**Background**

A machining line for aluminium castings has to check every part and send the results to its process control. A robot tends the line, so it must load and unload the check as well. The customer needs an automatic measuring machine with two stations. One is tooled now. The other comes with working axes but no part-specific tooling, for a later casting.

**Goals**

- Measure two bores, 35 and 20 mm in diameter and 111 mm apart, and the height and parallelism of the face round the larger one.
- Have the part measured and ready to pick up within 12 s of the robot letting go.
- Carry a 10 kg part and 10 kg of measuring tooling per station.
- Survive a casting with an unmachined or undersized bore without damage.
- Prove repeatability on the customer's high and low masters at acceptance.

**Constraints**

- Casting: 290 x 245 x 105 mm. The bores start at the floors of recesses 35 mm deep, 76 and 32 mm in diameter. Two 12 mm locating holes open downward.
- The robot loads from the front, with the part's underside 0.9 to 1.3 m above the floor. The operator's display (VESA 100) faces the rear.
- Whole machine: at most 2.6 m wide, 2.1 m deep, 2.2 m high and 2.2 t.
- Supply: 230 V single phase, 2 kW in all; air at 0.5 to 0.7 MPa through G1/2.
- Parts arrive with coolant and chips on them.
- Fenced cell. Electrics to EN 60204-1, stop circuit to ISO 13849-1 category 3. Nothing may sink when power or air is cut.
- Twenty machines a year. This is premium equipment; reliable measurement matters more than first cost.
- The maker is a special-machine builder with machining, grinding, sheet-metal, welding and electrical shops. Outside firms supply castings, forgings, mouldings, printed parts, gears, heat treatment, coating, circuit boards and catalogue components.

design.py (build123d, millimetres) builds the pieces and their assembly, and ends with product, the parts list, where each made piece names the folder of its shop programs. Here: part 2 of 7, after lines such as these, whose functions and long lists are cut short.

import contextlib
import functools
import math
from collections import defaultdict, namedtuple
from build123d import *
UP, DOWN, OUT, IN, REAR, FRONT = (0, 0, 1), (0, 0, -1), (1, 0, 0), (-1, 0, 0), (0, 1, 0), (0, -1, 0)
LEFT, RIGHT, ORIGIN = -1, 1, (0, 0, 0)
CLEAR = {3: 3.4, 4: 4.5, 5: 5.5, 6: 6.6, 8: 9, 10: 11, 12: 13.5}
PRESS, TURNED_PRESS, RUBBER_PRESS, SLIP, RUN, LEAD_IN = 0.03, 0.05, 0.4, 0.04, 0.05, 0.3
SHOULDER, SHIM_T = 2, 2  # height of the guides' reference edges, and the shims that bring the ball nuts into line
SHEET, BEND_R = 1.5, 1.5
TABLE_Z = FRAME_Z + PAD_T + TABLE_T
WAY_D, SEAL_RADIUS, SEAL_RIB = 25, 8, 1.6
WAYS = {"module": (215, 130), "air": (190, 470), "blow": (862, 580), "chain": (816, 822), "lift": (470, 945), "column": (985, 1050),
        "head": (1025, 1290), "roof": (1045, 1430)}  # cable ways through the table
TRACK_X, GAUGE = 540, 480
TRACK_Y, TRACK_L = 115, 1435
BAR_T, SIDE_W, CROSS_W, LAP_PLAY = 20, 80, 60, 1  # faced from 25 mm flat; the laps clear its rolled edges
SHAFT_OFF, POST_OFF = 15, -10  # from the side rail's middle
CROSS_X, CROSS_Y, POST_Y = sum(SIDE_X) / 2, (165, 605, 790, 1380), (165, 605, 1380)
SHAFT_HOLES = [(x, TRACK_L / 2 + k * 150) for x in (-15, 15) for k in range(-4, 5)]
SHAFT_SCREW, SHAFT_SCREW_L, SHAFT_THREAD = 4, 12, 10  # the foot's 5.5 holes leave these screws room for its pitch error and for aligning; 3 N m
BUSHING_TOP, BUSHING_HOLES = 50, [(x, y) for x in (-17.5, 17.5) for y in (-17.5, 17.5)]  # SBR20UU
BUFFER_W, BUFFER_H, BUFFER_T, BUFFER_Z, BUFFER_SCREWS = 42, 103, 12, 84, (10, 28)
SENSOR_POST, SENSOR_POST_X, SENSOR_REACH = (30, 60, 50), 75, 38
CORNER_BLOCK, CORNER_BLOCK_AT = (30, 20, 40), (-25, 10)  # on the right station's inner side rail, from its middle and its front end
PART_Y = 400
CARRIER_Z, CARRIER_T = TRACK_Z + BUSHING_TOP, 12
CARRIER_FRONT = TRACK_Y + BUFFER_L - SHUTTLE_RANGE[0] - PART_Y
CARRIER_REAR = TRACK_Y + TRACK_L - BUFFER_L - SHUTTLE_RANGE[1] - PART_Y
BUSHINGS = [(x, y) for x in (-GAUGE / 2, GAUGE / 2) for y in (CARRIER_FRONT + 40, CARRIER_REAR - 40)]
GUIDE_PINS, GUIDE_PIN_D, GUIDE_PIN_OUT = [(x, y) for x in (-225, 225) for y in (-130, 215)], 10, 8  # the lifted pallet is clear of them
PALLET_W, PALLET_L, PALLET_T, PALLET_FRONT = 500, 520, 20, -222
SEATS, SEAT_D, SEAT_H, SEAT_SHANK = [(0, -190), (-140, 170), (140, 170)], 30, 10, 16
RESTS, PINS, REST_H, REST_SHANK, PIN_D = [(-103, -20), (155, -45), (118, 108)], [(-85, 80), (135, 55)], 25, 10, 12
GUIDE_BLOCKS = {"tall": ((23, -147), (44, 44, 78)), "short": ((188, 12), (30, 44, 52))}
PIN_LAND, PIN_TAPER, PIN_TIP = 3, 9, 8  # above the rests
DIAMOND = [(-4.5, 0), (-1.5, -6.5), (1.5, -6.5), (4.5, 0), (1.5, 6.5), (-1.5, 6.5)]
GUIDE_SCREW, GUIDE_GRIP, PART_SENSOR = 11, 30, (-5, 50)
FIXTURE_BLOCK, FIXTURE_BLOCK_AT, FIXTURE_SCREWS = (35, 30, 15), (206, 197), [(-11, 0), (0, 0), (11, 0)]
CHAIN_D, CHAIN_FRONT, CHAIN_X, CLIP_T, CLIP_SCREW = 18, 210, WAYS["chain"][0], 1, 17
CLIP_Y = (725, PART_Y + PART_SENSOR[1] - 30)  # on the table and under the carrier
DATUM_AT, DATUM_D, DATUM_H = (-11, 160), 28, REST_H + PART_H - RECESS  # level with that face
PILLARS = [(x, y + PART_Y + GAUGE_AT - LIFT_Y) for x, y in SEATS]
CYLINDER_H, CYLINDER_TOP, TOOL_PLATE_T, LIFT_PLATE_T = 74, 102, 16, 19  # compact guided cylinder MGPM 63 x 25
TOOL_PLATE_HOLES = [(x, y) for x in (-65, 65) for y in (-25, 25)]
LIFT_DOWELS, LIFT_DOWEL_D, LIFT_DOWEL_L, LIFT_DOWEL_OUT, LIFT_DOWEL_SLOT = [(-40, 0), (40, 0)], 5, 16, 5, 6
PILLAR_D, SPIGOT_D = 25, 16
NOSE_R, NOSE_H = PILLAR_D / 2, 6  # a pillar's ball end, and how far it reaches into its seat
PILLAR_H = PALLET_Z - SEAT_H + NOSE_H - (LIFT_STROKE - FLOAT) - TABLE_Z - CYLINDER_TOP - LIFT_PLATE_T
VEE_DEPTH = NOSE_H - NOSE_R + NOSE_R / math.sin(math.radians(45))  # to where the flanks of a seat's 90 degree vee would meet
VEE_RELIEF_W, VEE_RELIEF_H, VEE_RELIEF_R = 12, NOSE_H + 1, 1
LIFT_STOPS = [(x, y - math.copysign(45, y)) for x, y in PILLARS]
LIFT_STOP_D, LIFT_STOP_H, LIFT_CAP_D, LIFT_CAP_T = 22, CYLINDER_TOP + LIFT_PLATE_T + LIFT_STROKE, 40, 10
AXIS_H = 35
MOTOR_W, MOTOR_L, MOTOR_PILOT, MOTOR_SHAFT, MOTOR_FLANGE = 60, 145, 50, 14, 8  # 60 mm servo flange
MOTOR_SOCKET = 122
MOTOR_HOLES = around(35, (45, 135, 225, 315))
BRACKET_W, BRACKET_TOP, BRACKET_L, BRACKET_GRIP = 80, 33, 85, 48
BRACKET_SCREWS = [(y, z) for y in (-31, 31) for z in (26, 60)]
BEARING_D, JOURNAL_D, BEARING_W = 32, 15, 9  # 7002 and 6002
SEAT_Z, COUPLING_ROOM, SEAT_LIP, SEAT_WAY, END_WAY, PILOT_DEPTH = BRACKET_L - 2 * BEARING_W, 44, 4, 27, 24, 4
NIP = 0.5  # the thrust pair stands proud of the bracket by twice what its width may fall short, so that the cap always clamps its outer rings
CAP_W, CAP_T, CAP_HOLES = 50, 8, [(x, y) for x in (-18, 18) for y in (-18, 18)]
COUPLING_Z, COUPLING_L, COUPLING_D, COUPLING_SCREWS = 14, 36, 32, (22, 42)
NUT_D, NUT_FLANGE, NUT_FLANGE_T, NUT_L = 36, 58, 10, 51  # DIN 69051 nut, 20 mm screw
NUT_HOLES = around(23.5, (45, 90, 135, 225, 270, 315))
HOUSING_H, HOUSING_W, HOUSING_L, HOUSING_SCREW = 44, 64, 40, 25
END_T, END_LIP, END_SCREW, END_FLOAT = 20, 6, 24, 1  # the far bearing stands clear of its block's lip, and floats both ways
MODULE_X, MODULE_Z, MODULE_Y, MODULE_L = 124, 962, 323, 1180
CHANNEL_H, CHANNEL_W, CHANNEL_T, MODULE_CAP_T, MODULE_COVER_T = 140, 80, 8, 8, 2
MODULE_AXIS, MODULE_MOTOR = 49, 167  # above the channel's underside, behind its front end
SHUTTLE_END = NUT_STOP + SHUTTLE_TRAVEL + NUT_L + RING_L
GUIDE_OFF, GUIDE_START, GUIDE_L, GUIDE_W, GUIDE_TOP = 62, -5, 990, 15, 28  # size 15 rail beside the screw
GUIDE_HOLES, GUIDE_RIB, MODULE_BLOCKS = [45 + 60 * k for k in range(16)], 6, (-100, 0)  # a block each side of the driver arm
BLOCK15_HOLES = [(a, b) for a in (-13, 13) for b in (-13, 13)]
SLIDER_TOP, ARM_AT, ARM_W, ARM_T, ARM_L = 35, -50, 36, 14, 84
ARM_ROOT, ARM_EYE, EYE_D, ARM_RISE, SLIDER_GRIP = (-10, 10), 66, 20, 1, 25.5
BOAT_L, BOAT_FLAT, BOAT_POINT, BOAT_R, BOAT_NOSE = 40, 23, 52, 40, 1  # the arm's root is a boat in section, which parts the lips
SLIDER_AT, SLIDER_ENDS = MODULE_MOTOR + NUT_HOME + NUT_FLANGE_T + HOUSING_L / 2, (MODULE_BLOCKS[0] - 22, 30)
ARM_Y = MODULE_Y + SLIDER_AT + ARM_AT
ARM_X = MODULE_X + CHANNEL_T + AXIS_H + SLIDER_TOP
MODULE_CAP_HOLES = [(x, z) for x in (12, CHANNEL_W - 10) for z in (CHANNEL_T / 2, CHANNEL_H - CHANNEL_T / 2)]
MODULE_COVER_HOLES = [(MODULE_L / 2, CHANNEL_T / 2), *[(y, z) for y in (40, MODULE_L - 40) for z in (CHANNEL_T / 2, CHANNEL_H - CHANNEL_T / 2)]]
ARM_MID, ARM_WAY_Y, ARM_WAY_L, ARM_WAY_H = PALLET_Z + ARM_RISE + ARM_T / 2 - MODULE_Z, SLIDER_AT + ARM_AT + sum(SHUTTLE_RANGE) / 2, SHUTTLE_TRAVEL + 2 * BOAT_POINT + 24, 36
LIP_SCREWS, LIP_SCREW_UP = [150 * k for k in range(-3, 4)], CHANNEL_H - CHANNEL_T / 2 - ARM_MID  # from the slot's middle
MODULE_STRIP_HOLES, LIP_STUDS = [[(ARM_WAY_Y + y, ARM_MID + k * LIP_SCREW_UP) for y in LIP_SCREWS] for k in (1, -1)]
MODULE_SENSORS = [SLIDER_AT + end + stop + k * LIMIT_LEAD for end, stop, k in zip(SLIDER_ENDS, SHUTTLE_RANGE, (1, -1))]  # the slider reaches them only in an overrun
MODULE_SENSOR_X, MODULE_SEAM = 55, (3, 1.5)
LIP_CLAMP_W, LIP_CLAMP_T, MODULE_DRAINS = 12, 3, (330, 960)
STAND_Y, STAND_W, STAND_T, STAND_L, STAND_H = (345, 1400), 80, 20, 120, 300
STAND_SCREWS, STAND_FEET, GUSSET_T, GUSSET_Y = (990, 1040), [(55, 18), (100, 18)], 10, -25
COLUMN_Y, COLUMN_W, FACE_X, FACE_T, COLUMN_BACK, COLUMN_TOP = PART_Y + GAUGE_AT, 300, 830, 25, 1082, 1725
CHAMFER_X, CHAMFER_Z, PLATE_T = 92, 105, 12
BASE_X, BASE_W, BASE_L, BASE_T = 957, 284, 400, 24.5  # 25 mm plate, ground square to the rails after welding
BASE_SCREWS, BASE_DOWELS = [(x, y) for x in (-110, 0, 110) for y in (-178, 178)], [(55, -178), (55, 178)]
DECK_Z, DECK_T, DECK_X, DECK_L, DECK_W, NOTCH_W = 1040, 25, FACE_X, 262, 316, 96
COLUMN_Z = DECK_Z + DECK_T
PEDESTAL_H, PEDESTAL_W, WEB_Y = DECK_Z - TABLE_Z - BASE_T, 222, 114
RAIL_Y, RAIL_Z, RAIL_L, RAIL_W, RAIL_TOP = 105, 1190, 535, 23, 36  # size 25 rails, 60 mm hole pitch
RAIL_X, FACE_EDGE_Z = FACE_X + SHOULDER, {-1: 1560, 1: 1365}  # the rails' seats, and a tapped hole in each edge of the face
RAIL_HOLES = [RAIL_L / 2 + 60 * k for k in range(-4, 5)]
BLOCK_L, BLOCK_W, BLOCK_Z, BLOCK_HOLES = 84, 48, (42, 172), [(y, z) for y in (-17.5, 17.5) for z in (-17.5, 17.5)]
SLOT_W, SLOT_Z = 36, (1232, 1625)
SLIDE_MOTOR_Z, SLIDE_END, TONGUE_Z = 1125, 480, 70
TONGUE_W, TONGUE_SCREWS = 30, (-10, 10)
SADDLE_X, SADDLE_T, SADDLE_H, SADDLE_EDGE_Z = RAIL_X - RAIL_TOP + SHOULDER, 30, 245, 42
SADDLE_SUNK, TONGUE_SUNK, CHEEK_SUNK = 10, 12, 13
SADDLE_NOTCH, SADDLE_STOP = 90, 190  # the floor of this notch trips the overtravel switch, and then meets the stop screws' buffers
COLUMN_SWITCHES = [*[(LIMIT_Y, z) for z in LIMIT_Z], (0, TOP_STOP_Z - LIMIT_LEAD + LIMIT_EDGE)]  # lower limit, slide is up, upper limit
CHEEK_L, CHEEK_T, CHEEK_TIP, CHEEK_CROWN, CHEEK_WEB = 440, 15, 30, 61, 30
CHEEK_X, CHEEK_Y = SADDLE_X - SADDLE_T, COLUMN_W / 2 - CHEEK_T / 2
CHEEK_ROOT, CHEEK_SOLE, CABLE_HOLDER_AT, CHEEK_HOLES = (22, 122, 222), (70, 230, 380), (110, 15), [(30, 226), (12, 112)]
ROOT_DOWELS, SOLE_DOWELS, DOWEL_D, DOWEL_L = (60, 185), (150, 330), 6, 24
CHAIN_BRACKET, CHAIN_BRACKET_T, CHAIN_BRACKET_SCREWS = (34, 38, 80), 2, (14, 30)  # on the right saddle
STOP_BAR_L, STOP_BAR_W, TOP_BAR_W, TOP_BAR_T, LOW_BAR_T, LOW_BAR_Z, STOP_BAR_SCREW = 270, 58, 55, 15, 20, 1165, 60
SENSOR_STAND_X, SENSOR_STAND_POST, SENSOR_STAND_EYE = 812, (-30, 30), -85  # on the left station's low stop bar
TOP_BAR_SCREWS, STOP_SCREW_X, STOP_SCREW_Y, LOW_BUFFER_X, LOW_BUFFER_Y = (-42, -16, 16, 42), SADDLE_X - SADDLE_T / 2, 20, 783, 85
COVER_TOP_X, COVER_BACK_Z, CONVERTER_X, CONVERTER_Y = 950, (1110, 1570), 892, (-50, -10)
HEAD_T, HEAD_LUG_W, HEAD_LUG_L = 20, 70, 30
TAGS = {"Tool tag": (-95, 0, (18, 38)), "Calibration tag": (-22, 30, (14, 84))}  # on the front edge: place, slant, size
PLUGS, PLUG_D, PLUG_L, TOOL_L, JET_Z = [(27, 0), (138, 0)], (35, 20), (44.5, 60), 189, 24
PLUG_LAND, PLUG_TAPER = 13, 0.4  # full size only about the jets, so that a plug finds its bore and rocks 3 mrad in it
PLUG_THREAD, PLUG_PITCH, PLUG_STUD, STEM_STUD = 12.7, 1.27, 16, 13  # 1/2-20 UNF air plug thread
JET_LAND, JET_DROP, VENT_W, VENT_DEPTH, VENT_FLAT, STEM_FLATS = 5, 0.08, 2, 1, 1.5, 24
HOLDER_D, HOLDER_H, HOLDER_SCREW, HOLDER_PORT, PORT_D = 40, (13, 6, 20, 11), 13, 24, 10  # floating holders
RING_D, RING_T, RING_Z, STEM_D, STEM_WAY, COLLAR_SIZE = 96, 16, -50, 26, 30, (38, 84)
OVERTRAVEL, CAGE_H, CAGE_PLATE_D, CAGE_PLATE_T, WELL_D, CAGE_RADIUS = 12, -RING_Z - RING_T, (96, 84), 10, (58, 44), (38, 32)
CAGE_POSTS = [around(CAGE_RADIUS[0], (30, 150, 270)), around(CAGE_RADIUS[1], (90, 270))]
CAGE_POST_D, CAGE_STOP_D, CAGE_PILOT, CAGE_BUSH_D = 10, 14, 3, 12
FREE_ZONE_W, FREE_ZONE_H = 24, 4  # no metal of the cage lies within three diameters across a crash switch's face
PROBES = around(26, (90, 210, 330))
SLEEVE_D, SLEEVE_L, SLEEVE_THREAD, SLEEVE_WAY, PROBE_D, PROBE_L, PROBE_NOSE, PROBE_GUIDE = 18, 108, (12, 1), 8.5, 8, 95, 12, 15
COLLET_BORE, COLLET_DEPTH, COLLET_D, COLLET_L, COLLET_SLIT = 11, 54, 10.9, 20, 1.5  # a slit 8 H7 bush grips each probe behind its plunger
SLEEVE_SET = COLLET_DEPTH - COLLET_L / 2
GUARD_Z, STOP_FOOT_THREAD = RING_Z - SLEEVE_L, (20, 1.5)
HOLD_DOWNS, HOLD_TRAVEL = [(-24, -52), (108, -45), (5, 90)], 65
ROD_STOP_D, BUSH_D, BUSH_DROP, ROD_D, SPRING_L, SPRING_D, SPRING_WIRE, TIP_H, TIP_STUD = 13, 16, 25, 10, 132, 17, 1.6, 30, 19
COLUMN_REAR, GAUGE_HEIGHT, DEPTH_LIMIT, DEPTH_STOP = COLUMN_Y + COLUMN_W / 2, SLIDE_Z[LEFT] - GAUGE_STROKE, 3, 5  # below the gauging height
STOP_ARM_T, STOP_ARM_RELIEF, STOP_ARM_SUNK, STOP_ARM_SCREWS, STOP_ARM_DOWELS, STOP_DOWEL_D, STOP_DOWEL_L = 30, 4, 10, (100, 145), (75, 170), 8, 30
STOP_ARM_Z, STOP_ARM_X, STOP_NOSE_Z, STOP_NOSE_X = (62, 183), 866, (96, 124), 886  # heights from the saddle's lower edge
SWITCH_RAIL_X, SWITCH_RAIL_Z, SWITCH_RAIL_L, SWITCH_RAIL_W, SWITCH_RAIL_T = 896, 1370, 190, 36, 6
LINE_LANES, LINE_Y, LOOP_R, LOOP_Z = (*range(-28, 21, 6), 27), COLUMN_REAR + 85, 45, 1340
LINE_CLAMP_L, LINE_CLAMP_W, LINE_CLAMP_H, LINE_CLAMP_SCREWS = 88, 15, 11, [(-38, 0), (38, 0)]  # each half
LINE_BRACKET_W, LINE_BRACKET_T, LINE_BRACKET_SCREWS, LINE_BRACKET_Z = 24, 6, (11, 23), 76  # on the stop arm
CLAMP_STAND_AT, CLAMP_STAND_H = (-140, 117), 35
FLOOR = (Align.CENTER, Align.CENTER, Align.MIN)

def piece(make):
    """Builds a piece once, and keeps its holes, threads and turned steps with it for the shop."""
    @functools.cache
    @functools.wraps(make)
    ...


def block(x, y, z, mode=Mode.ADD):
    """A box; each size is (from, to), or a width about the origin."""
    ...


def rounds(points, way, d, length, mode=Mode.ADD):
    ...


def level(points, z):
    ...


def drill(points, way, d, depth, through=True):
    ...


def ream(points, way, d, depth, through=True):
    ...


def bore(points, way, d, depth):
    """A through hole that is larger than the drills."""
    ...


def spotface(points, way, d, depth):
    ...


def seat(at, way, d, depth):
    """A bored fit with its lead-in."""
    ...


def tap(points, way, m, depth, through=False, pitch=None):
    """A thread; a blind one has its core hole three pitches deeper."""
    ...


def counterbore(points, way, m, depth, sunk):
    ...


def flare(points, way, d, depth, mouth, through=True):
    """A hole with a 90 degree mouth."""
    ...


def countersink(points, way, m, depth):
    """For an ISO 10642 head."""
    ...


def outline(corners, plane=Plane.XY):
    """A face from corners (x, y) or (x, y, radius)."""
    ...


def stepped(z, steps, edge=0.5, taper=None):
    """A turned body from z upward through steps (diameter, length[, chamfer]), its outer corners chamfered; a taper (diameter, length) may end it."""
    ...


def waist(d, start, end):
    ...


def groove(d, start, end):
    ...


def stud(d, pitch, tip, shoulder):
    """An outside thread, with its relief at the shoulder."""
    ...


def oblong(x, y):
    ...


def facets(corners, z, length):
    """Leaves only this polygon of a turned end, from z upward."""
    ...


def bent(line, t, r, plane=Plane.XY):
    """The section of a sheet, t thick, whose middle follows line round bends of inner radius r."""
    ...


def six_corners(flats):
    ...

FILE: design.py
@piece
def make_cross_member():
    with BuildPart() as bar:
        block(GAUGE + SIDE_W, CROSS_W, (0, BAR_T))
        for k in (-1, 1):  # laps for the side rails
            block((k * ((GAUGE - SIDE_W) / 2 - LAP_PLAY), k * (GAUGE + SIDE_W) / 2), CROSS_W, (BAR_T / 2, BAR_T), Mode.SUBTRACT)
        drill([(k * GAUGE / 2 + POST_OFF, 0, BAR_T / 2) for k in (-1, 1)], DOWN, CLEAR[10], BAR_T / 2)
        tap([(-SENSOR_POST_X, 0, BAR_T), (SENSOR_POST_X, 0, BAR_T)], DOWN, 6, BAR_T, True)
    return bar.part


@piece
def make_side_rail(side):
    """Along x from its front end."""
    with BuildPart() as rail:
        block((0, TRACK_L), SIDE_W, (0, BAR_T))
        for y in CROSS_Y:  # laps for the cross members
            block((y - TRACK_Y - CROSS_W / 2 - LAP_PLAY, y - TRACK_Y + CROSS_W / 2 + LAP_PLAY), SIDE_W, (0, BAR_T / 2), Mode.SUBTRACT)
        countersink([(y - TRACK_Y, -side * POST_OFF, BAR_T) for y in CROSS_Y], DOWN, 10, BAR_T / 2)
        tap([(y, -side * (SHAFT_OFF + x), BAR_T) for x, y in SHAFT_HOLES], DOWN, SHAFT_SCREW, SHAFT_THREAD)
        for x, way in ((0, OUT), (TRACK_L, IN)):
            tap([(x, -side * SHAFT_OFF, BUFFER_SCREWS[0])], way, 6, 12)
        if side == RIGHT:
            tap([(CORNER_BLOCK_AT[1], -CORNER_BLOCK_AT[0], BAR_T)], DOWN, 6, BAR_T, True)
    return rail.part


@piece
def make_corner_block():
    w, length, h = CORNER_BLOCK
    with BuildPart() as corner:
        block(w, length, (0, h))
        counterbore([(0, 0, h)], DOWN, 6, h, h - GUIDE_GRIP)
    return corner.part


@piece
def make_buffer_block():
    with BuildPart() as plate:
        extrude(outline([(-BUFFER_W / 2, 0), (BUFFER_W / 2, 0), (BUFFER_W / 2, BUFFER_H, 12), (-BUFFER_W / 2, BUFFER_H, 12)]), BUFFER_T)
        counterbore([(0, y, BUFFER_T) for y in BUFFER_SCREWS], DOWN, 6, BUFFER_T, 6.5)
        counterbore([(0, BUFFER_Z, BUFFER_T)], DOWN, 8, BUFFER_T, 7)
    return plate.part


@piece
def make_sensor_post():
    w, length, h = SENSOR_POST
    with BuildPart() as post:
        block(w, (-12, length - 12), (0, h))
        counterbore([(0, 0, h)], DOWN, 6, h, h - GUIDE_GRIP)
        tap([(0, SENSOR_REACH, h)], DOWN, 8, 20, True, 1)
        drill([(0, SENSOR_REACH, 0)], UP, 9, h - 20, False)
    return post.part


# Carrier, pallet and lift

@piece
def make_carrier():
    """A ladder on the four bushings, open where the lift reaches the pallet"""
    edge, strip = GAUGE / 2 + 28, GAUGE / 2 - 35
    def lug(k, y):  # for the driver arm, and for the cable chain
        return [(k * edge, y - k * 30, 6), (k * (edge + 16), y - k * 24, 6), (k * (edge + 16), y + k * 24, 6), (k * edge, y + k * 30, 6)]
    with BuildPart() as carrier:
        extrude(outline([(-edge, CARRIER_FRONT), (-strip, CARRIER_FRONT, 6), (-strip, -70, 20), (strip, -70, 20), (strip, CARRIER_FRONT, 6),
                         (edge, CARRIER_FRONT), *lug(1, ARM_Y - PART_Y), (edge, CARRIER_REAR), (-edge, CARRIER_REAR), *lug(-1, PART_SENSOR[1] - 20)]), CARRIER_T)
        with BuildSketch():
            with Locations((0, 120)):
                RectangleRounded(2 * strip, 260, 20)
        extrude(amount=CARRIER_T, mode=Mode.SUBTRACT)
        countersink([(a + x, b + y, CARRIER_T) for a, b in BUSHINGS for x, y in BUSHING_HOLES], DOWN, 6, CARRIER_T)
        ream(level(GUIDE_PINS, CARRIER_T), DOWN, GUIDE_PIN_D - PRESS, CARRIER_T)
        tap([(TRACK_X - ARM_X - ARM_EYE, ARM_Y - PART_Y, CARRIER_T)], DOWN, 8, CARRIER_T, True)
        tap([(TRACK_X - CHAIN_X + CLIP_SCREW, CLIP_Y[1] - PART_Y, CARRIER_T)], DOWN, 5, CARRIER_T, True)
    return carrier.part


GUIDE_BOLTS = [(x, y + k * GUIDE_SCREW) for (x, y), _ in GUIDE_BLOCKS.values() for k in (-1, 1)]


@piece
def make_pallet():
    with BuildPart() as pallet:
        block(PALLET_W, (PALLET_FRONT, PALLET_FRONT + PALLET_L), (0, PALLET_T))
        ream(level([*RESTS, *PINS, DATUM_AT], PALLET_T), DOWN, REST_SHANK, PALLET_T)
        ream(level(SEATS, PALLET_T), DOWN, SEAT_SHANK, PALLET_T)
        tap(level(GUIDE_BOLTS, 0), UP, 6, PALLET_T, True)
        tap(level([PART_SENSOR], 0), UP, 8, PALLET_T, True, 1)
        tap(level(about(FIXTURE_BLOCK_AT, FIXTURE_SCREWS), PALLET_T), DOWN, 5, 12)
        flare(level(GUIDE_PINS, 0), UP, GUIDE_PIN_D + 0.3, GUIDE_PIN_OUT + 2, GUIDE_PIN_D + 3, False)
    return pallet.part


@piece
def make_seat():
    """Its ground vee lies on a pillar's ball end, and points at the middle of the three"""
    with BuildPart() as button:
        stepped(-SEAT_H, [(SEAT_D, SEAT_H), (SEAT_SHANK + PRESS, PALLET_T - 0.5)])
        with BuildSketch(Plane.YZ), Locations((0, -SEAT_H)):
            Trapezoid(2 * VEE_DEPTH, VEE_RELIEF_H, 45, align=(Align.CENTER, Align.MIN))
            RectangleRounded(VEE_RELIEF_W, 2 * VEE_RELIEF_H, VEE_RELIEF_R)
        extrude(amount=SEAT_D, both=True, mode=Mode.SUBTRACT)
    return button.part


@piece
def make_rest():
    with BuildPart() as rest:
        stepped(-16, [(REST_SHANK + PRESS, 16), (25, REST_H - 8), (16, 8)])
    return rest.part


@piece
def make_datum_post():
    """The head's reference probe reads its top"""
    with BuildPart() as post:
        stepped(-16, [(REST_SHANK + PRESS, 16), (DATUM_D, DATUM_H)])
    return post.part


@piece
def make_locating_pin(diamond):
    """A short land under a long taper, so that a tilted casting can't wedge. The second pin is a diamond, relieved along x, which points at the first."""
    with BuildPart() as pin:
        stepped(-16, [(REST_SHANK + PRESS, 16), (20, REST_H - 3), (PIN_D - RUN, 3 + PIN_LAND)], taper=(PIN_TIP, PIN_TAPER))
        if diamond:
            facets(DIAMOND, REST_H - 3, 3 + PIN_LAND + PIN_TAPER)
    return pin.part


@piece
def make_guide_block(kind):
    w, length, h = GUIDE_BLOCKS[kind][1]
    with BuildPart() as guide:
        block(w, length, (0, h))
        counterbore([(0, k * GUIDE_SCREW, h) for k in (-1, 1)], DOWN, 6, h, h - GUIDE_GRIP)
    return guide.part


@piece
def make_fixture_block():
    w, length, h = FIXTURE_BLOCK
    with BuildPart() as fixture:
        block(w, length, (0, h))
        drill(level(FIXTURE_SCREWS, h), DOWN, CLEAR[5], h)
    return fixture.part


@piece
def make_lift_plate():
    (_, tip), _, (half, back) = PILLARS
    with BuildPart() as plate:
        extrude(outline([(-25, tip - 25, 15), (25, tip - 25, 15), (half + 25, back - 65, 15), (half + 25, back + 25, 15),
                         (-half - 25, back + 25, 15), (-half - 25, back - 65, 15)]), LIFT_PLATE_T)
        drill(level(TOOL_PLATE_HOLES, LIFT_PLATE_T), DOWN, CLEAR[10], LIFT_PLATE_T)
        drill(level(LIFT_STOPS, LIFT_PLATE_T), DOWN, LIFT_STOP_D + 2, LIFT_PLATE_T)
        ream(level(PILLARS, LIFT_PLATE_T), DOWN, SPIGOT_D, LIFT_PLATE_T)
        ream(level(LIFT_DOWELS, LIFT_PLATE_T), DOWN, LIFT_DOWEL_D - PRESS, LIFT_PLATE_T)
    return plate.part


@piece
def make_pillar():
    """The ball ends of the three are ground to one height from their shoulders"""
    equator = Plane.XY.offset(PILLAR_H - NOSE_R)
    with BuildPart() as pillar:
        stepped(1 - LIFT_PLATE_T, [(SPIGOT_D + TURNED_PRESS, LIFT_PLATE_T - 1), (PILLAR_D, PILLAR_H)])
        split(bisect_by=equator, keep=Keep.BOTTOM)
        with Locations(equator):
            Sphere(NOSE_R, arc_size1=0, align=FLOOR)
    return pillar.part


@piece
def make_lift_stop():
    """Stands on the table beside a pillar, through the lift plate, which rises against its cap; the three are ground to length together"""
    with BuildPart() as post:
        stepped(0, [(LIFT_STOP_D, LIFT_STOP_H)])
        tap([(0, 0, 0)], UP, 10, 20)
        tap([(0, 0, LIFT_STOP_H)], DOWN, 10, 20)
    return post.part


@piece
def make_lift_stop_cap():
    with BuildPart() as cap:
        stepped(0, [(LIFT_CAP_D, LIFT_CAP_T)])
        drill([(0, 0, LIFT_CAP_T)], DOWN, CLEAR[10], LIFT_CAP_T)
    return cap.part


# Screw drive: x points away from the plate that carries it

@piece
def make_motor_bracket():
    end = BRACKET_L - NIP
    with BuildPart() as bracket:
        block((-AXIS_H, BRACKET_TOP), BRACKET_W, (0, end))
        seat((0, 0, 0), UP, MOTOR_PILOT + SLIP, PILOT_DEPTH)
        rounds([(0, 0, 0)], UP, COUPLING_ROOM, SEAT_Z - SEAT_LIP, Mode.SUBTRACT)
        rounds([(0, 0, 0)], UP, SEAT_WAY, BRACKET_L, Mode.SUBTRACT)
        seat((0, 0, end), DOWN, BEARING_D, end - SEAT_Z)
        drill([(BRACKET_TOP, 0, z) for z in COUPLING_SCREWS], IN, 12, BRACKET_TOP - 20)  # reach the coupling's screws
        tap(level(MOTOR_HOLES, 0), UP, 5, 13)
        tap(level(CAP_HOLES, end), DOWN, 4, 11)
        counterbore([(BRACKET_TOP, y, z) for y, z in BRACKET_SCREWS], IN, 6, AXIS_H + BRACKET_TOP, AXIS_H + BRACKET_TOP - BRACKET_GRIP)
    return bracket.part


@piece
def make_bearing_cap():
    with BuildPart() as cap:
        with BuildSketch():
            RectangleRounded(CAP_W, CAP_W, 5)
            Circle(13, mode=Mode.SUBTRACT)
        extrude(amount=CAP_T)
        drill(level(CAP_HOLES, CAP_T), DOWN, CLEAR[4], CAP_T)
    return cap.part


@piece
def make_end_block():
    top = HOUSING_H / 2
    with BuildPart() as end:
        block((-AXIS_H, top), HOUSING_W + 2, (0, END_T))
        rounds([(0, 0, 0)], UP, END_WAY, END_T, Mode.SUBTRACT)
        seat((0, 0, END_T), DOWN, BEARING_D, END_T - END_LIP)
        counterbore([(top, k * END_SCREW, END_T / 2) for k in (-1, 1)], IN, 6, AXIS_H + top, AXIS_H + top - BRACKET_GRIP)
    return end.part


@piece
def make_nut_housing():
    with BuildPart() as housing:
        block(HOUSING_H, HOUSING_W, (0, HOUSING_L))
        seat((0, 0, 0), UP, NUT_D + SLIP, HOUSING_L)
        tap(level(NUT_HOLES, 0), UP, 6, 13)
        for k, way in ((1, IN), (-1, OUT)):
            tap([(k * HOUSING_H / 2, y, HOUSING_L / 2 + 4) for y in (-HOUSING_SCREW, HOUSING_SCREW)], way, 6, 13)
    return housing.part


SHIMS = {"Slider": (HOUSING_L, HOUSING_W, 6, [(4, k * HOUSING_SCREW) for k in (-1, 1)]), "Tongue": (HOUSING_L, TONGUE_W, 8, [(z, 0) for z in TONGUE_SCREWS])}

@piece
def make_shim(kind):
    """Ground to the gap that is measured between the ball nut and what it drives, so that the screw isn't bent."""
    length, wide, m, holes = SHIMS[kind]
    with BuildPart() as shim:
        with BuildSketch():
            RectangleRounded(length, wide, 2)
            with Locations(*holes):
                Circle(CLEAR[m] / 2, mode=Mode.SUBTRACT)
        extrude(amount=SHIM_T)
    return shim.part


# Shuttle module

GUIDE_EDGE = MODULE_AXIS + GUIDE_OFF - GUIDE_W / 2


@piece
def make_module_body(side):
    """A channel along x from its front end, lying on its back; y = side x height in the machine. Its floor is milled in one holding, and keeps a rib that the rail lies against."""
    def own(along, up, z=CHANNEL_T):
        return (along, side * up, z)
    with BuildPart() as body:
        block((0, MODULE_L), (0, side * CHANNEL_H), (0, CHANNEL_W))
        block((0, MODULE_L), (side * CHANNEL_T, side * (CHANNEL_H - CHANNEL_T)), (CHANNEL_T, CHANNEL_W), Mode.SUBTRACT)
        block((0, MODULE_L), (side * (GUIDE_EDGE - GUIDE_RIB), side * GUIDE_EDGE), (CHANNEL_T, CHANNEL_T + SHOULDER))
        wide, deep = MODULE_SEAM  # the line along its top
        block((0, MODULE_L), (side * (CHANNEL_H - deep), side * CHANNEL_H), (MODULE_SENSOR_X - wide / 2, MODULE_SENSOR_X + wide / 2), Mode.SUBTRACT)
        drill([own(y, 0, CHANNEL_W / 2) for y in MODULE_DRAINS], (0, side, 0), 8, CHANNEL_T)
        tap([own(MODULE_MOTOR + z, MODULE_AXIS + y) for y, z in BRACKET_SCREWS]
            + [own(MODULE_MOTOR + SHUTTLE_END + END_T / 2, MODULE_AXIS + k * END_SCREW) for k in (-1, 1)], DOWN, 6, CHANNEL_T, True)
        tap([own(MODULE_MOTOR + GUIDE_START + z, MODULE_AXIS + GUIDE_OFF) for z in GUIDE_HOLES], DOWN, 4, CHANNEL_T, True)
        tap([own(y - MODULE_Y, z - MODULE_Z) for y in STAND_Y for z in STAND_SCREWS], DOWN, 8, CHANNEL_T, True)
        tap([own(y, z, CHANNEL_W) for y, z in MODULE_COVER_HOLES + MODULE_STRIP_HOLES], DOWN, 4, 10)
        for end, way in ((0, OUT), (MODULE_L, IN)):
            tap([own(end, z, x) for x, z in MODULE_CAP_HOLES], way, 4, 10)
        tap([own(y, CHANNEL_H, MODULE_SENSOR_X) for y in MODULE_SENSORS], (0, -side, 0), 8, CHANNEL_T, True, 1)
        drill([own(MODULE_MOTOR - MOTOR_SOCKET, CHANNEL_H, CHANNEL_T + AXIS_H)], (0, -side, 0), WAY_D, CHANNEL_T)
    return body.part


@piece
def make_module_cap():
    with BuildPart() as cap:
        block((0, CHANNEL_W + MODULE_COVER_T), CHANNEL_H, (0, MODULE_CAP_T))
        drill([(x, z - CHANNEL_H / 2, MODULE_CAP_T) for x, z in MODULE_CAP_HOLES], DOWN, CLEAR[4], MODULE_CAP_T)
    return cap.part


@piece
def make_module_cover():
    """Notched from above, so that it drops away under the driver arm."""
    low = ARM_MID - ARM_WAY_H / 2
    with BuildPart() as cover:
        with BuildSketch():
            with Locations((MODULE_L / 2, CHANNEL_H / 2)):
                Rectangle(MODULE_L - 1, CHANNEL_H)
            with Locations((ARM_WAY_Y, CHANNEL_H)):
                RectangleRounded(ARM_WAY_L, 2 * (CHANNEL_H - low), 4, mode=Mode.SUBTRACT)
            for places, d in ((MODULE_COVER_HOLES, CLEAR[4]), (LIP_STUDS, 4)):
                with Locations(*places):
                    Circle(d / 2, mode=Mode.SUBTRACT)
        extrude(amount=MODULE_COVER_T / 2, both=True)
    return cover.part


@piece
def make_module_strip():
    """Closes the cover's notch above the driver arm."""
    low = ARM_MID + ARM_WAY_H / 2
    with BuildPart() as strip:
        with BuildSketch():
            with Locations((ARM_WAY_Y, (low + CHANNEL_H) / 2)):
                RectangleRounded(ARM_WAY_L - 1, CHANNEL_H - low, 2)
            with Locations(*MODULE_STRIP_HOLES):
                Circle(CLEAR[4] / 2, mode=Mode.SUBTRACT)
        extrude(amount=MODULE_COVER_T / 2, both=True)
    return strip.part


@piece
def make_lip_clamp():
    """Holds a slot lip along its whole length; y counts from the slot's middle"""
    edge = CHANNEL_H - ARM_MID
    with BuildPart() as clamp:
        block(ARM_WAY_L, (edge - LIP_CLAMP_W, edge), (0, LIP_CLAMP_T))
        drill([(x, LIP_SCREW_UP, LIP_CLAMP_T) for x in LIP_SCREWS], DOWN, CLEAR[4], LIP_CLAMP_T)
    return clamp.part


ARM_UP = ARM_MID - MODULE_AXIS
SLIDER_SOLE = GUIDE_TOP - AXIS_H
SLIDER_BOLTS = [(middle + a, b) for middle in MODULE_BLOCKS for a, b in BLOCK15_HOLES]


@piece
def make_slider(side):
    """Joins the nut housing, the two guide blocks and the driver arm; x along the screw, z from the screw's axis"""
    low, high, (nose, half), under = GUIDE_OFF - 19, GUIDE_OFF + 19, SLIDER_ENDS, HOUSING_H / 2 + SHIM_T
    with BuildPart() as slider:
        corners = [(nose, high), (nose, low), (-half, low, 9), (-half, -HOUSING_W / 2 - 2), (half, -HOUSING_W / 2 - 2), (half, high)]
        extrude(outline([(x, side * y, *r) for x, y, *r in corners], Plane.XY.offset(under)), SLIDER_TOP - under)
        block((nose, half), (side * low, side * high), (SLIDER_SOLE, under))
        counterbore([(a, side * (GUIDE_OFF + b), SLIDER_TOP) for a, b in SLIDER_BOLTS], DOWN, 4, SLIDER_TOP - SLIDER_SOLE, SLIDER_TOP - SLIDER_SOLE - SLIDER_GRIP)
        counterbore([(4, k * HOUSING_SCREW, SLIDER_TOP) for k in (-1, 1)], DOWN, 6, SLIDER_TOP - under, 7)
        counterbore([(ARM_AT + a, side * ARM_UP, SLIDER_SOLE) for a in ARM_ROOT], UP, 6, SLIDER_TOP - SLIDER_SOLE, SLIDER_TOP - SLIDER_SOLE - 28)
    return slider.part


@piece
def make_driver_arm():
    """Its smooth, plated boat opens the lips by a 14 degree wedge at each end. A rubber bush in its eye takes up what module and track are out of line"""
    half = [(BOAT_FLAT, 0, BOAT_R), (BOAT_POINT, ARM_T / 2, BOAT_NOSE), (BOAT_FLAT, ARM_T, BOAT_R)]
    with BuildPart() as arm:
        extrude(outline(half + [(-y, z, r) for y, z, r in half[::-1]], Plane.YZ), BOAT_L)
        block((0, ARM_L), ARM_W, (0, ARM_T))
        tap([(0, y, ARM_T / 2) for y in ARM_ROOT], OUT, 6, 15)
        ream([(ARM_EYE, 0, ARM_T)], DOWN, EYE_D, ARM_T)
    return arm.part


@piece
def make_stand_base():
    with BuildPart() as base:
        block((0, STAND_L), STAND_W, STAND_T)
        drill(level(STAND_FEET, STAND_T / 2), DOWN, CLEAR[8], STAND_T)
    return base.part


@piece
def make_stand_upright():
    with BuildPart() as upright:
        block((0, STAND_H), STAND_W, STAND_T)
        drill([(z - TABLE_Z - STAND_T, 0, STAND_T / 2) for z in STAND_SCREWS], DOWN, CLEAR[8], STAND_T)
    return upright.part


@piece
def make_stand_gusset():
    h = MODULE_Z - TABLE_Z - STAND_T
    with BuildPart() as gusset:
        extrude(outline([(8, 0), (92, 0), (92, 40, 10), (34, h), (0, h), (0, 8)]), GUSSET_T / 2, both=True)
    return gusset.part


# Column

@piece
def make_column_base():
    with BuildPart() as base:
        block(BASE_W, BASE_L, (0, BASE_T))
        drill(level(BASE_SCREWS, BASE_T), DOWN, CLEAR[12], BASE_T)
        ream(level(BASE_DOWELS, BASE_T), DOWN, 10 - PRESS, BASE_T)
        rounds([(WAYS["column"][0] - BASE_X, 0, 0)], UP, 44, BASE_T, Mode.SUBTRACT)  # clears the cable seal
    return base.part


@piece
def make_pedestal_rib(notched):
    """The outer rib is notched to let the motor in and out"""
    with BuildPart() as rib:
        with BuildSketch():
            Rectangle(COLUMN_W, PEDESTAL_H)
            if notched:
                with Locations((0, PEDESTAL_H / 2)):
                    RectangleRounded(180, 260, 20, mode=Mode.SUBTRACT)
        extrude(amount=PLATE_T / 2, both=True)
    return rib.part


@piece
def make_pedestal_web():
    with BuildPart() as web:
        with BuildSketch():
            Rectangle(PEDESTAL_W, PEDESTAL_H)
            RectangleRounded(56, 176, 14, mode=Mode.SUBTRACT)
        extrude(amount=PLATE_T / 2, both=True)
    return web.part


@piece
def make_column_deck():
    throat = FACE_X + FACE_T - DECK_X
    with BuildPart() as deck:
        extrude(outline([(0, -DECK_W / 2), (DECK_L, -DECK_W / 2), (DECK_L, -NOTCH_W / 2), (throat, -NOTCH_W / 2, 12),
                         (throat, NOTCH_W / 2, 12), (DECK_L, NOTCH_W / 2), (DECK_L, DECK_W / 2), (0, DECK_W / 2)]), DECK_T)
    return deck.part


@piece
def make_column_face():
    """Along x from its lower end, rail face up; both rails lie against the edges of its middle land. The two stations have the same holes."""
    def own(z, y, depth=FACE_T):
        return (z - COLUMN_Z, y, depth)
    with BuildPart() as face:
        block((0, COLUMN_TOP - COLUMN_Z), COLUMN_W, (0, FACE_T))
        with BuildSketch():
            with Locations((sum(SLOT_Z) / 2 - COLUMN_Z, 0)):
                RectangleRounded(SLOT_Z[1] - SLOT_Z[0], SLOT_W, 12)
        extrude(amount=FACE_T, mode=Mode.SUBTRACT)
        for k, z in FACE_EDGE_Z.items():
            block((0, COLUMN_TOP - COLUMN_Z), (k * (RAIL_Y - RAIL_W / 2), k * COLUMN_W / 2), (FACE_T - SHOULDER, FACE_T), Mode.SUBTRACT)
            tap([own(z, k * COLUMN_W / 2, FACE_T / 2)], (0, -k, 0), 6, 12)
        tap([own(RAIL_Z + z, k * RAIL_Y, FACE_T - SHOULDER) for z in RAIL_HOLES for k in (-1, 1)], DOWN, 6, 14)
        tap([own(z, y, 0) for y, z in COLUMN_SWITCHES], UP, 12, FACE_T, True, 1)
        tap([own(LOW_BAR_Z + LOW_BAR_T / 2, k * STOP_BAR_SCREW) for k in (-1, 1)], DOWN, 8, 13)
        tap([own(SLIDE_MOTOR_Z + z, y, 0) for y, z in BRACKET_SCREWS]
            + [own(SLIDE_MOTOR_Z + SLIDE_END + END_T / 2, k * END_SCREW, 0) for k in (-1, 1)], UP, 6, 10)
        tap([own(COLUMN_TOP, y, FACE_T / 2) for y in TOP_BAR_SCREWS], IN, 10, 23)
    return face.part


SIDE_DEPTH, SIDE_H = COLUMN_BACK - FACE_X - FACE_T, COLUMN_TOP - COLUMN_Z


@piece
def make_column_side():
    with BuildPart() as plate:
        extrude(outline([(0, 0), (SIDE_DEPTH, 0), (SIDE_DEPTH, SIDE_H - CHAMFER_Z, 4), (SIDE_DEPTH - CHAMFER_X, SIDE_H, 4), (0, SIDE_H)]), PLATE_T / 2, both=True)
        tap([(COVER_TOP_X - FACE_X - FACE_T, SIDE_H, 0)], FRONT, 4, 9)
        tap([(SIDE_DEPTH, z - COLUMN_Z, 0) for z in COVER_BACK_Z], IN, 4, 9)
    return plate.part


SIDE_Y = COLUMN_W / 2 - PLATE_T / 2
_slant = SHEET / 2 * math.tan(math.atan2(CHAMFER_Z, CHAMFER_X) / 2), SHEET / 2 * math.tan(math.atan2(CHAMFER_X, CHAMFER_Z) / 2)
COVER_LINE = [(2, SIDE_H + SHEET / 2), (SIDE_DEPTH - CHAMFER_X + _slant[0], SIDE_H + SHEET / 2),
              (SIDE_DEPTH + SHEET / 2, SIDE_H - CHAMFER_Z + _slant[1]), (SIDE_DEPTH + SHEET / 2, 10)]


@piece
def make_column_cover():
    x0 = FACE_X + FACE_T
    with BuildPart() as cover:
        extrude(bent(COVER_LINE, SHEET, BEND_R, Plane.XZ), COLUMN_W / 2, both=True)
        rounds([(COVER_TOP_X - x0, k * SIDE_Y, SIDE_H) for k in (-1, 1)] + [(CONVERTER_X - x0, k * y, SIDE_H) for y in CONVERTER_Y for k in (-1, 1)],
               UP, CLEAR[4], SHEET, Mode.SUBTRACT)
        rounds([(SIDE_DEPTH, k * SIDE_Y, z - COLUMN_Z) for z in COVER_BACK_Z for k in (-1, 1)], OUT, CLEAR[4], SHEET, Mode.SUBTRACT)
    return cover.part


@piece
def make_top_stop_bar():
    """From the back of the face plate toward -x; its nose reaches over the saddle."""
    half, nose, tip = STOP_BAR_L / 2, SADDLE_NOTCH / 2 - 10, CHEEK_X - FACE_X - FACE_T
    side = [(0, half), (-TOP_BAR_W, half, 3), (-TOP_BAR_W, nose, 2), (tip, nose, 6)]
    with BuildPart() as bar:
        extrude(outline(side + [(x, -y, *r) for x, y, *r in side[::-1]]), TOP_BAR_T)
        drill([(-FACE_T / 2, y, TOP_BAR_T) for y in TOP_BAR_SCREWS], DOWN, CLEAR[10], TOP_BAR_T)
        tap([(STOP_SCREW_X - FACE_X - FACE_T, k * STOP_SCREW_Y, TOP_BAR_T) for k in (-1, 1)], DOWN, 8, TOP_BAR_T, True)
    return bar.part


@piece
def make_low_stop_bar():
    """From the rail face toward -x."""
    with BuildPart() as bar:
        block((-STOP_BAR_W, 0), STOP_BAR_L, (0, LOW_BAR_T))
        counterbore([(-STOP_BAR_W, k * STOP_BAR_SCREW, LOW_BAR_T / 2) for k in (-1, 1)], OUT, 8, STOP_BAR_W, STOP_BAR_W - 45)
        tap([(LOW_BUFFER_X - FACE_X, k * LOW_BUFFER_Y, LOW_BAR_T) for k in (-1, 1)], DOWN, 6, LOW_BAR_T, True)
        for k in (-1, 1):
            tap([(SENSOR_STAND_X - FACE_X, k * STOP_BAR_L / 2, LOW_BAR_T / 2)], (0, -k, 0), 6, 14)
    return bar.part


# Gauge slide

TONGUE_FLANGE = AXIS_H - HOUSING_H / 2 - 3
TONGUE_L = FACE_X + FACE_T + AXIS_H - HOUSING_H / 2 - SADDLE_X - SHIM_T


@piece
def make_tongue():
    """Reaches from the nut housing through the column's slot to the saddle"""
    half, stem = HOUSING_W / 2 + 1, TONGUE_W / 2
    with BuildPart() as tongue:
        extrude(outline([(0, -half), (0, half), (-TONGUE_FLANGE, half), (-TONGUE_FLANGE, stem), (-TONGUE_L, stem),
                         (-TONGUE_L, -stem), (-TONGUE_FLANGE, -stem), (-TONGUE_FLANGE, -half)]), HOUSING_L)
        counterbore([(-TONGUE_FLANGE, k * HOUSING_SCREW, HOUSING_L / 2 + 4) for k in (-1, 1)], OUT, 6, TONGUE_FLANGE, 5)
        tap([(-TONGUE_L, 0, HOUSING_L / 2 + z) for z in TONGUE_SCREWS], OUT, 8, 18)
    return tongue.part


SADDLE_BOLTS = [(k * RAIL_Y + y, at + z) for k in (-1, 1) for at in BLOCK_Z for y, z in BLOCK_HOLES]


SADDLE_LAND = (BLOCK_W / 2 + 2 - RAIL_Y, RAIL_Y - BLOCK_W / 2)
SADDLE_MIDDLE = (SHOULDER + SADDLE_T) / 2


@piece
def make_saddle(tooled):
    """Its back lies on z = 0, its lower edge on y = 0. The blocks of one rail lie against the edge of the back's land."""
    with BuildPart() as saddle:
        block(COLUMN_W, (0, SADDLE_H), (SHOULDER, SADDLE_T))
        block(SADDLE_LAND, (0, SADDLE_H), (0, SHOULDER))
        with BuildSketch(), Locations((0, SADDLE_H)):
            RectangleRounded(SADDLE_NOTCH, 2 * (SADDLE_H - SADDLE_STOP), 10)
        extrude(amount=SADDLE_T, mode=Mode.SUBTRACT)
        counterbore(level(SADDLE_BOLTS, SADDLE_T), DOWN, 6, SADDLE_T - SHOULDER, SADDLE_SUNK)
        counterbore([(0, TONGUE_Z + z, SADDLE_T) for z in TONGUE_SCREWS], DOWN, 8, SADDLE_T, TONGUE_SUNK)
        counterbore([(k * CHEEK_Y, z, SHOULDER) for k in (-1, 1) for z in CHEEK_ROOT], UP, 6, SADDLE_T - SHOULDER, CHEEK_SUNK - SHOULDER)
        ream([(k * CHEEK_Y, z, SHOULDER) for k in (-1, 1) for z in ROOT_DOWELS], UP, DOWEL_D, SADDLE_T - SHOULDER)
        tap([(y - COLUMN_W / 2, SADDLE_H, SADDLE_MIDDLE) for y in CHAIN_BRACKET_SCREWS], FRONT, 5, 8)
        for k in (-1, 1):
            tap([(k * COLUMN_W / 2, SADDLE_EDGE_Z, SADDLE_MIDDLE)], (-k, 0, 0), 5, 10)
        if tooled:  # for the stop arm
            tap([(COLUMN_W / 2, z, SADDLE_MIDDLE) for z in STOP_ARM_SCREWS], IN, 8, 18)
            ream([(COLUMN_W / 2, z, SADDLE_MIDDLE) for z in STOP_ARM_DOWELS], IN, STOP_DOWEL_D - PRESS, STOP_DOWEL_L / 2 + 2, False)
    return saddle.part


@piece
def make_stop_arm():
    """Lies on the saddle's rear edge at z = 0 and reaches behind the column; x counts from the saddle's front"""
    (sole, top), (low, high), end, nose, middle = STOP_ARM_Z, STOP_NOSE_Z, STOP_ARM_X - CHEEK_X, STOP_NOSE_X - CHEEK_X, SADDLE_T - SADDLE_MIDDLE
    with BuildPart() as arm:
        extrude(outline([(0, sole), (end, sole), (end, low, 7), (nose, low), (nose, high, 4), (SADDLE_T + 10, top, 10), (0, top)]), STOP_ARM_T)
        block((SADDLE_T - SHOULDER, nose), STOP_ARM_Z, (0, STOP_ARM_RELIEF), Mode.SUBTRACT)
        counterbore([(middle, z, STOP_ARM_T) for z in STOP_ARM_SCREWS], DOWN, 8, STOP_ARM_T, STOP_ARM_SUNK)
        ream([(middle, z, STOP_ARM_T) for z in STOP_ARM_DOWELS], DOWN, STOP_DOWEL_D, STOP_ARM_T)
        tap([(end, LINE_BRACKET_Z, y) for y in LINE_BRACKET_SCREWS], IN, 5, 12)
    return arm.part


@piece
def make_switch_rail():
    """Welded on edge to the column's side; the depth limit switch is set along its slot"""
    with BuildPart() as rail:
        with BuildSketch():
            RectangleRounded(SWITCH_RAIL_L, SWITCH_RAIL_W, 3)
            SlotOverall(SWITCH_RAIL_L - 20, 12.5, mode=Mode.SUBTRACT)
        extrude(amount=SWITCH_RAIL_T)
    return rail.part


@piece
def make_line_bracket(screwed):
    """Carries a line clamp at its origin. Its end at -x is welded to the column's side, or screwed to the stop arm"""
    root, tip = COLUMN_REAR - LINE_Y, LINE_CLAMP_L / 2 + 2
    start, half = root + STOP_ARM_RELIEF * screwed, LINE_BRACKET_W / 2
    with BuildPart() as bracket:
        extrude(outline([(start, -half), (tip, -half, 4), (tip, half, 4), (start, half)]), LINE_BRACKET_T)
        tap(level(LINE_CLAMP_SCREWS, LINE_BRACKET_T), DOWN, 5, LINE_BRACKET_T, True)
        if screwed:
            drill([(root + y, 0, LINE_BRACKET_T) for y in LINE_BRACKET_SCREWS], DOWN, CLEAR[5], LINE_BRACKET_T)
    return bracket.part


@piece
def make_clamp_stand():
    """Lifts the head's line clamp, so that the lines pass 14 above the edge of the cheek's window"""
    with BuildPart() as stand:
        block(LINE_CLAMP_L, LINE_CLAMP_W, (0, CLAMP_STAND_H))
        drill(level(LINE_CLAMP_SCREWS, CLAMP_STAND_H), DOWN, CLEAR[5], CLAMP_STAND_H)
    return stand.part


CHAIN_BRACKET_LINE = [(-CHAIN_BRACKET[1], CHAIN_BRACKET_T / 2), (-CHAIN_BRACKET_T / 2, CHAIN_BRACKET_T / 2), (-CHAIN_BRACKET_T / 2, CHAIN_BRACKET[2])]


@piece
def make_chain_bracket():
    """Stands on the saddle's rear corner, ready for the leads of a head."""
    wide, _, high = CHAIN_BRACKET
    with BuildPart() as bracket:
        extrude(bent(CHAIN_BRACKET_LINE, CHAIN_BRACKET_T, CHAIN_BRACKET_T, Plane.YZ), wide / 2, both=True)
        extrude(outline([(-wide / 2, 14), (wide / 2 - 8, high), (-wide / 2, high)], Plane.XZ), 2 * CHAIN_BRACKET_T, both=True, mode=Mode.SUBTRACT)
        rounds([(0, -y, 0) for y in CHAIN_BRACKET_SCREWS], UP, CLEAR[5], CHAIN_BRACKET_T, Mode.SUBTRACT)
    return bracket.part


@piece
def make_cheek():
    """From its root toward +x."""
    slope = (SADDLE_H - CHEEK_TIP) / (CHEEK_L - CHEEK_CROWN)
    drop = (CHEEK_WEB - 4) * math.hypot(1, slope)
    with BuildPart() as cheek:
        extrude(outline([(0, 0), (CHEEK_L, 0), (CHEEK_L, CHEEK_TIP, 6), (CHEEK_CROWN, SADDLE_H, 20), (0, SADDLE_H)]), CHEEK_T / 2, both=True)
        window = [(CHEEK_WEB, CHEEK_WEB, 14), (CHEEK_L - (drop + CHEEK_WEB - CHEEK_TIP) / slope, CHEEK_WEB, 13),
                  (CHEEK_WEB, SADDLE_H + (CHEEK_CROWN - CHEEK_WEB) * slope - drop, 22)]
        extrude(outline(window), CHEEK_T / 2, both=True, mode=Mode.SUBTRACT)
        tap([(0, z, 0) for z in CHEEK_ROOT], OUT, 6, 16)
        tap([(x, 0, 0) for x in CHEEK_SOLE], REAR, 6, 16)
        ream([(0, z, 0) for z in ROOT_DOWELS], OUT, DOWEL_D - PRESS, DOWEL_L / 2 + 2, False)
        ream([(x, 0, 0) for x in SOLE_DOWELS], REAR, DOWEL_D - PRESS, DOWEL_L / 2 + 2, False)
        tap(level([CABLE_HOLDER_AT, *CHEEK_HOLES], CHEEK_T / 2), DOWN, 4, CHEEK_T, True)
    return cheek.part


HEAD_ROOT = TRACK_X - CHEEK_X
HEAD_BOLTS = [(HEAD_ROOT + x, k * CHEEK_Y) for x in CHEEK_SOLE for k in (-1, 1)]
HEAD_DOWELS = [(HEAD_ROOT + x, CHEEK_Y) for x in SOLE_DOWELS]
HOLDER_BOLTS = [(0, k * HOLDER_SCREW) for k in (-1, 1)]


def about(middle, points):
    return [(middle[0] + x, middle[1] + y) for x, y in points]


@piece
def make_head_plate():
    """Two dowels in the rear cheek bring it back to its place."""
    half, (left, right) = COLUMN_W / 2, (DATUM_AT[0] + k * HEAD_LUG_W / 2 for k in (-1, 1))
    lug = [(right, half, 12), (right, half + HEAD_LUG_L, 12), (left, half + HEAD_LUG_L, 12), (left, half, 12)]  # for the stop foot
    with BuildPart() as plate:
        extrude(outline([(HEAD_ROOT + 1, -half), (HEAD_ROOT + CHEEK_L, -half), (HEAD_ROOT + CHEEK_L, half), *lug, (HEAD_ROOT + 1, half)]), HEAD_T)
        with BuildSketch():  # lightening window
            with Locations((HEAD_ROOT + 95, 0)):
                RectangleRounded(130, 200, 20)
        extrude(amount=HEAD_T, mode=Mode.SUBTRACT)
        counterbore(level(HEAD_BOLTS, 0), UP, 6, HEAD_T, 8)
        ream(level(HEAD_DOWELS, 0), UP, DOWEL_D, HEAD_T)
        for plug, d, posts in zip(PLUGS, WELL_D, CAGE_POSTS):
            bore(level([plug], 0), UP, d, HEAD_T)
            ream(level(about(plug, posts), 0), UP, CAGE_BUSH_D, HEAD_T)
        ream(level(HOLD_DOWNS, 0), UP, BUSH_D, HEAD_T)
        tap(level([DATUM_AT], 0), UP, STOP_FOOT_THREAD[0], HEAD_T, True, STOP_FOOT_THREAD[1])
        tap([(x, -half, HEAD_T / 2) for x, *_ in TAGS.values()], REAR, 4, 9)
        tap(level(about(CLAMP_STAND_AT, LINE_CLAMP_SCREWS), HEAD_T), DOWN, 5, 15)
    return plate.part


@piece
def make_breakaway_plate(k):
    """The top of a plug's cage: it lies on the head plate, and carries the holder and the crash switch, whose face stands 3 mm free in a pocket"""
    with BuildPart() as plate:
        stepped(0, [(CAGE_PLATE_D[k], CAGE_PLATE_T)])
        ream([(0, 0, CAGE_PLATE_T)], DOWN, PORT_D, CAGE_PLATE_T)
        drill(level(HOLDER_BOLTS + CAGE_POSTS[k], 0), UP, CLEAR[5], CAGE_PLATE_T)
        spotface(level(CAGE_POSTS[k], 0), UP, CAGE_POST_D, CAGE_PILOT)
        with BuildSketch(), Locations((CAGE_RADIUS[k] + FREE_ZONE_W / 2, 0)):
            SlotCenterToCenter(FREE_ZONE_W, FREE_ZONE_W)
        extrude(amount=FREE_ZONE_H, mode=Mode.SUBTRACT)
        tap([(CAGE_RADIUS[k], 0, FREE_ZONE_H)], UP, 8, CAGE_PLATE_T - FREE_ZONE_H, True, 1)
        if k == 0:
            drill(level(PROBES, 0), UP, 8, CAGE_PLATE_T)
    return plate.part


@piece
def make_breakaway_post():
    """From the head plate's underside; its shoulder ends the overtravel"""
    with BuildPart() as post:
        stepped(-CAGE_H, [(CAGE_STOP_D, CAGE_H - OVERTRAVEL), (CAGE_POST_D - RUN, OVERTRAVEL + HEAD_T + CAGE_PILOT)])
        tap([(0, 0, -CAGE_H)], UP, 5, 12)
        tap([(0, 0, HEAD_T + CAGE_PILOT)], DOWN, 5, 12)
    return post.part


@piece
def make_probe_ring():
    """The foot of the main plug's cage; the stem floats in its bore."""
    with BuildPart() as ring:
        stepped(0, [(RING_D, RING_T, 1)])
        ream([(0, 0, RING_T)], DOWN, STEM_WAY, RING_T)
        tap(level(PROBES, RING_T), DOWN, SLEEVE_THREAD[0], RING_T, True, SLEEVE_THREAD[1])
        drill(level(CAGE_POSTS[0], RING_T), DOWN, CLEAR[5], RING_T)
    return ring.part


@piece
def make_stem_collar():
    """The foot of the slim plug's cage."""
    with BuildPart() as collar:
        with BuildSketch():
            RectangleRounded(*COLLAR_SIZE, 14)
        extrude(amount=RING_T)
        bore([(0, 0, RING_T)], DOWN, STEM_WAY, RING_T)
        drill(level(CAGE_POSTS[1], RING_T), DOWN, CLEAR[5], RING_T)
    return collar.part


@piece
def make_plug_stem(k):
    """Hangs from z = 0; the gauge air runs down its bore."""
    length = TOOL_L - PLUG_L[k]
    with BuildPart() as stem:
        stepped(-length, [(STEM_D, length, 1), (PLUG_THREAD, STEM_STUD, 1)])
        stud(PLUG_THREAD, PLUG_PITCH, STEM_STUD, 0)
        facets(oblong(STEM_D + 2, STEM_FLATS), -length, 10)  # spanner flats
        tap([(0, 0, -length)], UP, PLUG_THREAD, PLUG_STUD + 3, False, PLUG_PITCH)
        drill([(0, 0, -length)], UP, 8, 88, False)
        drill([(0, 0, STEM_STUD)], DOWN, 6.5, length + STEM_STUD - 88)
    return stem.part


def plug_flank(k):
    """The ground outline (radius, z), from the tip to the shoulder."""
    r, jets = (PLUG_D[k] - SLIP) / 2, JET_Z - PLUG_L[k]
    return [(r - PLUG_TAPER / 2, -PLUG_L[k]), (r, jets - PLUG_LAND / 2), (r, jets + PLUG_LAND / 2), (r - PLUG_TAPER / 2, 0)]

@piece
def make_plug(k):
    """An air plug, hanging from z = 0. Two opposed jets lie in a sunk land; their air leaves by two grooves and the spanner flats."""
    d, length = PLUG_D[k], PLUG_L[k]
    size, jets = d - SLIP, JET_Z - length
    with BuildPart() as plug:
        stepped(-length, [(size, length, 2), (PLUG_THREAD, PLUG_STUD, 1)])
        revolve(outline([*plug_flank(k), (d, 0), (d, -length)], Plane.XZ), Axis.Z, mode=Mode.SUBTRACT)
        stud(PLUG_THREAD, PLUG_PITCH, PLUG_STUD, 0)
        waist(size - JET_DROP, jets - JET_LAND / 2, jets + JET_LAND / 2)
        for start in (jets - JET_LAND / 2 - VENT_W, jets + JET_LAND / 2):
            groove(d - 2 * VENT_DEPTH, start, start + VENT_W)
        facets(oblong(d + 2, d - 2 * VENT_FLAT), -length, JET_Z + JET_LAND / 2 + VENT_W + 1)
        drill([(0, 0, PLUG_STUD)], DOWN, 5, PLUG_STUD - jets + 3, False)
        for way in (-1, 1):
            drill([(way * d / 2, 0, jets)], (-way, 0, 0), 2, d / 2 - 1)
    return plug.part


def probe_guard(d, length, thread, stud_l, way_d, flats):
    """A tube that hangs from z = 0. A set screw closes the slit bush in it on a probe, whose tip stands PROBE_OUT beyond its end."""
    neck = COLLET_DEPTH + 16
    stepped(-length, [(d, length, 1), (thread[0], stud_l, 0.8)], 0.8)
    stud(*thread, stud_l, 0)
    facets(six_corners(flats), -length, 8)  # for a socket spanner
    drill([(0, 0, -length)], UP, COLLET_BORE, COLLET_DEPTH, False)
    drill([(0, 0, -length)], UP, SLEEVE_WAY, neck, False)
    drill([(0, 0, stud_l)], DOWN, way_d, length + stud_l - neck, False)
    for z, way, size in ((COLLET_DEPTH, UP, COLLET_BORE), (neck, DOWN, way_d)):  # the drills' points
        with Locations(Plane((0, 0, z - length), z_dir=way)):
            Cone(size / 2, 0, size / 2 * math.tan(math.radians(20)), align=FLOOR, mode=Mode.SUBTRACT)
    tap([(d / 2, 0, SLEEVE_SET - length)], IN, 4, (d - COLLET_BORE) / 2 + 1, True)


@piece
def make_probe_collet():
    """Its slit stands square to the set screw, whose 0.3 N m it spreads to 2.3 MPa round the probe's tube; it then holds 110 N"""
    with BuildPart() as collet:
        stepped(-COLLET_L / 2, [(COLLET_D, COLLET_L)], LEAD_IN)
        ream([(0, 0, COLLET_L / 2)], DOWN, PROBE_D, COLLET_L)
        block(COLLET_SLIT, (0, COLLET_D), COLLET_L, Mode.SUBTRACT)
    return collet.part


@piece
def make_probe_sleeve():
    """On a face that is 7.5 high it lands before its probe is solid, and lifts the cage."""
    with BuildPart() as sleeve:
        probe_guard(SLEEVE_D, SLEEVE_L, SLEEVE_THREAD, RING_T, SLEEVE_WAY, 16)
    return sleeve.part


@piece
def make_stop_foot():
    """Holds and guards the reference probe; the column's depth stop keeps it off the pallet's datum post"""
    with BuildPart() as foot:
        probe_guard(DATUM_D, -GUARD_Z, STOP_FOOT_THREAD, HEAD_T, 13, 24)
    return foot.part


@piece
def make_hold_down_bush():
    with BuildPart() as bush:
        stepped(-BUSH_DROP, [(24, BUSH_DROP), (BUSH_D + TURNED_PRESS, HEAD_T)])
        ream([(0, 0, HEAD_T)], DOWN, ROD_D, HEAD_T + BUSH_DROP)
    return bush.part


ROD_FOOT = -BUSH_DROP - SPRING_L
